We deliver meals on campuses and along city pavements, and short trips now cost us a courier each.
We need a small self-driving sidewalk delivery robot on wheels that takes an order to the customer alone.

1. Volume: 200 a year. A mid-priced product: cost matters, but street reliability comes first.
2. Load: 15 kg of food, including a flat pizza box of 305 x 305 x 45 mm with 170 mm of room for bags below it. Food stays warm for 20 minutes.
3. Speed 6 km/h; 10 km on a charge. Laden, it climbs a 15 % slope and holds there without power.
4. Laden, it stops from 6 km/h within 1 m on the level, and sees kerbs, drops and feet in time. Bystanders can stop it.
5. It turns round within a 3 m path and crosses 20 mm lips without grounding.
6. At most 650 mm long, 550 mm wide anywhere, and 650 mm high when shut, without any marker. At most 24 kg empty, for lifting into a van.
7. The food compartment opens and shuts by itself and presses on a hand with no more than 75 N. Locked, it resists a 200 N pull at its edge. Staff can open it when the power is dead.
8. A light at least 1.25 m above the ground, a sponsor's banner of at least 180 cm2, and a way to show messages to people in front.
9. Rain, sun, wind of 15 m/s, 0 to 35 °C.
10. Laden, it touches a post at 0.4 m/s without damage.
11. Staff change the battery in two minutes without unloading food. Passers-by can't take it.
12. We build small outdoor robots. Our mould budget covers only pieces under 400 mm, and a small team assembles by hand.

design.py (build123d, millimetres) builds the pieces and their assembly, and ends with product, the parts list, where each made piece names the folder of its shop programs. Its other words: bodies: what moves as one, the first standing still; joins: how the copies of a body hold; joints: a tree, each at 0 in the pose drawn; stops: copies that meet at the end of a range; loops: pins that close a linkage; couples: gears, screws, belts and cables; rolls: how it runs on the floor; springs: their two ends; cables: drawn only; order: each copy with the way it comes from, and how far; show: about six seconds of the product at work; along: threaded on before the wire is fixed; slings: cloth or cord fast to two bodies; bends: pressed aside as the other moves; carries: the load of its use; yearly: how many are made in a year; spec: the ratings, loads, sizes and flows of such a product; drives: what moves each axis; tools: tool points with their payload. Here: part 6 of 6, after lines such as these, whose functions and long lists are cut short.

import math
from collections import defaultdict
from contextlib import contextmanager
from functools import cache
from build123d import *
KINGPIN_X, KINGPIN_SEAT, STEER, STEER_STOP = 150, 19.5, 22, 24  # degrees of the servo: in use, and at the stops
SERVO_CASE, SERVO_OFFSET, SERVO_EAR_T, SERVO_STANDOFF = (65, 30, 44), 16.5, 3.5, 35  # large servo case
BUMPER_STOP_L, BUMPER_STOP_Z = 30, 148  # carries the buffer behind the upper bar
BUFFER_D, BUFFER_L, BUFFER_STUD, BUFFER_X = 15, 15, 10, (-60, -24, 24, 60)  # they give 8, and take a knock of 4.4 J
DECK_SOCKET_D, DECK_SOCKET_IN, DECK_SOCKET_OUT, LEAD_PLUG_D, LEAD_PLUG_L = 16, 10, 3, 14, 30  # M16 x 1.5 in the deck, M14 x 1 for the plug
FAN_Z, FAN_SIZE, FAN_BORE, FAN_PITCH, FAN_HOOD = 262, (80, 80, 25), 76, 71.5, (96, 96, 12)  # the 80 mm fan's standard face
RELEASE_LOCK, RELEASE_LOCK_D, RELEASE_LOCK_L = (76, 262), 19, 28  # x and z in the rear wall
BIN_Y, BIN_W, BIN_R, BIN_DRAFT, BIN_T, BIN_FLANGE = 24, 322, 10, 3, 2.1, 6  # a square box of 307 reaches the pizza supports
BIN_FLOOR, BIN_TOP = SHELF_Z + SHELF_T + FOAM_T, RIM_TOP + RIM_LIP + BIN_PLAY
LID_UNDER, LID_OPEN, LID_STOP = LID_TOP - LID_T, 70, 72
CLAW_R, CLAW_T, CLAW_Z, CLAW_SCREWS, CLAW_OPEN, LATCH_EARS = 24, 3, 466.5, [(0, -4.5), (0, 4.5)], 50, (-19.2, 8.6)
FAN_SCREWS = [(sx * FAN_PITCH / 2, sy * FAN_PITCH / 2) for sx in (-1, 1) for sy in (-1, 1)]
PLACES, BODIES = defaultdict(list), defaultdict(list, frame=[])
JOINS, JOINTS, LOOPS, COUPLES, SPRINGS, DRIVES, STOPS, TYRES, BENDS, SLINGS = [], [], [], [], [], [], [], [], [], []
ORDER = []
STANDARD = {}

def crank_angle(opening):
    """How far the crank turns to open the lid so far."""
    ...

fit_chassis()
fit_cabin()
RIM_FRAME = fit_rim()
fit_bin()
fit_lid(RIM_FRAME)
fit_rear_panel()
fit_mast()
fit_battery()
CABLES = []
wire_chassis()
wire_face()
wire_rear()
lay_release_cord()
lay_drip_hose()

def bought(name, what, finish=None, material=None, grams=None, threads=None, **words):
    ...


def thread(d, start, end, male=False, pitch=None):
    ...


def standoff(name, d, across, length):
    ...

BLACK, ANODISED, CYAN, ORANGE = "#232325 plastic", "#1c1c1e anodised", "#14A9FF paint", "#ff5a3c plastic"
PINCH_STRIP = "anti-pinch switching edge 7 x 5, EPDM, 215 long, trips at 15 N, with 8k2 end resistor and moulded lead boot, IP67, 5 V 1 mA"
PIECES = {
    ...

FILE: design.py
    **bought("Main switch", "key switch 20, on-off, IP65, 24 V 10 A", "nickel", "zinc", 28, [thread(20, (0, 0, 0), (0, 0, -12), True, 1)]),
    **bought("Charge socket", "charging socket 20, 2 poles, shrouded, with cap, IP67, 24 V 10 A", BLACK, "nylon", 12, [thread(20, (0, 0, 0), (0, 0, -12), True, 1)]),
    **bought("Panel nut", "panel nut M20 x 1", "nickel", "brass", 3, [thread(20, (0, 0, 0), (0, 0, 3), False, 1)]),
    **bought("Fan", "axial fan 80 x 80 x 25, IP55, 12 V 3 W, 80 m3/h, 60 Pa", BLACK, "plastic", 85),
    **bought("Fan hood", "louvred air inlet hood with filter mat for an 80 fan, IP55", BLACK, "plastic", 45, [thread(4, (x, y, 0), (x, y, FAN_HOOD[2] - 3)) for x, y in FAN_SCREWS]),
    **bought("Release lock", "key lock 19 with a sprung drum for a Bowden cord, 12 of pull, IP65", "nickel", "zinc", 42, [thread(RELEASE_LOCK_D, (0, 0, 0), (0, 0, -14), True, 1)]),
    **bought("Release lock nut", "panel nut M19 x 1", "nickel", "brass", 3, [thread(RELEASE_LOCK_D, (0, 0, 0), (0, 0, 3), False, 1)]),
    **bought("Lock bolt", "coded anti-theft bolt M5 x 10, hardened, with its own key", "nickel", "alloy steel", 8, [thread(5, (0, 0, 0), (0, 0, -10), True)]),
    **bought("Security screw", "pin-in-socket security screw M3 x 8, button head, stainless, black", "blackened steel", "stainless steel", 0.6, [thread(3, (0, 0, 0), (0, 0, -8), True)]),
    **bought("Tamper switch", "reed contact 23 x 6 x 6, potted, self-adhesive, 5 V 1 mA", BLACK, "plastic", 2),
    **bought("Tamper magnet", "actuator magnet for a reed contact, 23 x 6 x 6: a potted NdFeB rod 4 x 19, magnetised along its length", BLACK, "plastic", 2.5),
    **bought("Left pinch strip", PINCH_STRIP, "black rubber", "rubber EPDM", 9),
    **bought("Right pinch strip", PINCH_STRIP, "black rubber", "rubber EPDM", 9),
    **bought("Tub edge", "anti-pinch switching edge 7 x 5, EPDM, 300 long, trips at 15 N, with 8k2 end resistor and a 2-pole plug 8 on a moulded tongue, IP67, 5 V 1 mA", "black rubber", "rubber EPDM", 14),
    **bought("Tub socket", "push-in panel socket for an 11 mm hole, 2 poles, for a plug of 8, IP67 open or mated, 24 V 1 A, with lead", BLACK, "nylon", 2),
    **bought("Lead grommet", "slit wiper grommet for a 9 mm hole and a 5 mm lead", "black rubber", "rubber EPDM", 0.6),
    **bought("Deck socket", "circular hybrid panel socket M16, keyed, 3 x 15 A and 8 x 1 A, IP67, with lead", BLACK, "nylon", 12, [thread(DECK_SOCKET_D, (0, 0, 0), (0, 0, -DECK_SOCKET_IN), True, 1.5), thread(LEAD_PLUG_D, (0, 0, DECK_SOCKET_OUT), (0, 0, DECK_SOCKET_OUT + 9), True, 1)]),
    **bought("Socket nut", "panel nut M16 x 1.5, nylon", BLACK, "nylon", 1, [thread(DECK_SOCKET_D, (0, 0, 0), (0, 0, 4), False, 1.5)]),
    **bought("Lead plug", "circular hybrid cable plug, keyed, 3 x 15 A and 8 x 1 A, IP67", BLACK, "nylon", 10, [thread(LEAD_PLUG_D, (0, 0, 0), (0, 0, 10), False, 1)]),
    **bought("Drain valve", "duckbill drain grommet for an 8 mm hole, 3 mm panel", "black rubber", "rubber", 0.5),
    **bought("Cable gland", "GLAND M12", BLACK, "nylon", 3),
    **bought("Gland nut", "lock nut for a cable gland M12 x 1.5, nylon", BLACK, "nylon", 1, [thread(12, (0, 0, 0), (0, 0, 5), False, 1.5)]),
    **bought("Cable tie", "cable tie 2.5 x 100, nylon", "white plastic", "nylon", 0.3, flexible=True),
    **bought("Clinch nut M4", "CLINCH M4"),
    **bought("Clinch nut M5", "CLINCH M5"),
    **bought("Clinch standoff", "STANDOFF M3x10"),
    **bought("Insert", "INSERT M3x4"),
    **bought("Wall insert", "INSERT M3x3"),
    **bought("Nut", "ISO4032 M3"),
    **bought("Lock nut M3", "ISO10511 M3"),
    **bought("Lock nut M4", "ISO10511 M4"),
    **bought("Grommet", "slit rubber grommet for an 8 mm hole, 8 x 5, 1.5 mm panel", "black rubber", "rubber", 0.4),
    **bought("Bumper stop", "hexagon standoff M4 x 30, male-female, 7 across flats, aluminium", ANODISED, "aluminium", 3.5, [thread(4, (0, 0, 0), (0, 0, -8), True), thread(4, (0, 0, BUMPER_STOP_L), (0, 0, BUMPER_STOP_L - BUFFER_STUD - 2))]),
    **bought("Buffer", "rubber buffer 15 x 15, one stud M4 x 10", "black rubber", "rubber", 6, [thread(4, (0, 0, 0), (0, 0, -BUFFER_STUD), True)]),
    **standoff("Drawer post", 5, 8, 20),
    **standoff("Shelf standoff", 4, 7, 60),
    **standoff("Servo standoff", 4, 7, SERVO_STANDOFF),
    **STANDARD,
}

product = {
    "name": "4.0 sidewalk delivery robot",
    "yearly": 200,
    "pieces": PIECES,
    "bodies": dict(BODIES),
    "joins": JOINS,
    "joints": JOINTS,
    "stops": STOPS,
    "loops": LOOPS,
    "couples": COUPLES,
    "springs": SPRINGS,
    "bends": BENDS,
    "slings": SLINGS,
    "rolls": {"along": [0, -1, 0], "wheels": TYRES},
    "drives": DRIVES,
    "tools": [{"on": "Tub-1", "at": [0, BIN_Y, BIN_FLOOR + BIN_T], "payload_kg": 15}],
    "carries": [{"on": ["Tub-1"], "newtons": 147}],
    "cables": CABLES,
    "order": ORDER,
    "show": [
        {"move": {"latch": -CLAW_OPEN}, "seconds": 0.2},
        {"move": {"roll": 400}, "seconds": 1.5},
        {"move": {"steering": STEER}, "seconds": 0.5},
        {"move": {"steering": -STEER}, "seconds": 0.8},
        {"move": {"steering": 0}, "seconds": 0.5},
        {"move": {"latch": 0}, "seconds": 0.2},
        {"move": {"lid crank": crank_angle(LID_OPEN)}, "seconds": 1.6},
        {"move": {"lid crank": 0}, "seconds": 1.3},
    ],
    "spec": {"grams": 20000, "volts": 14.8},
}
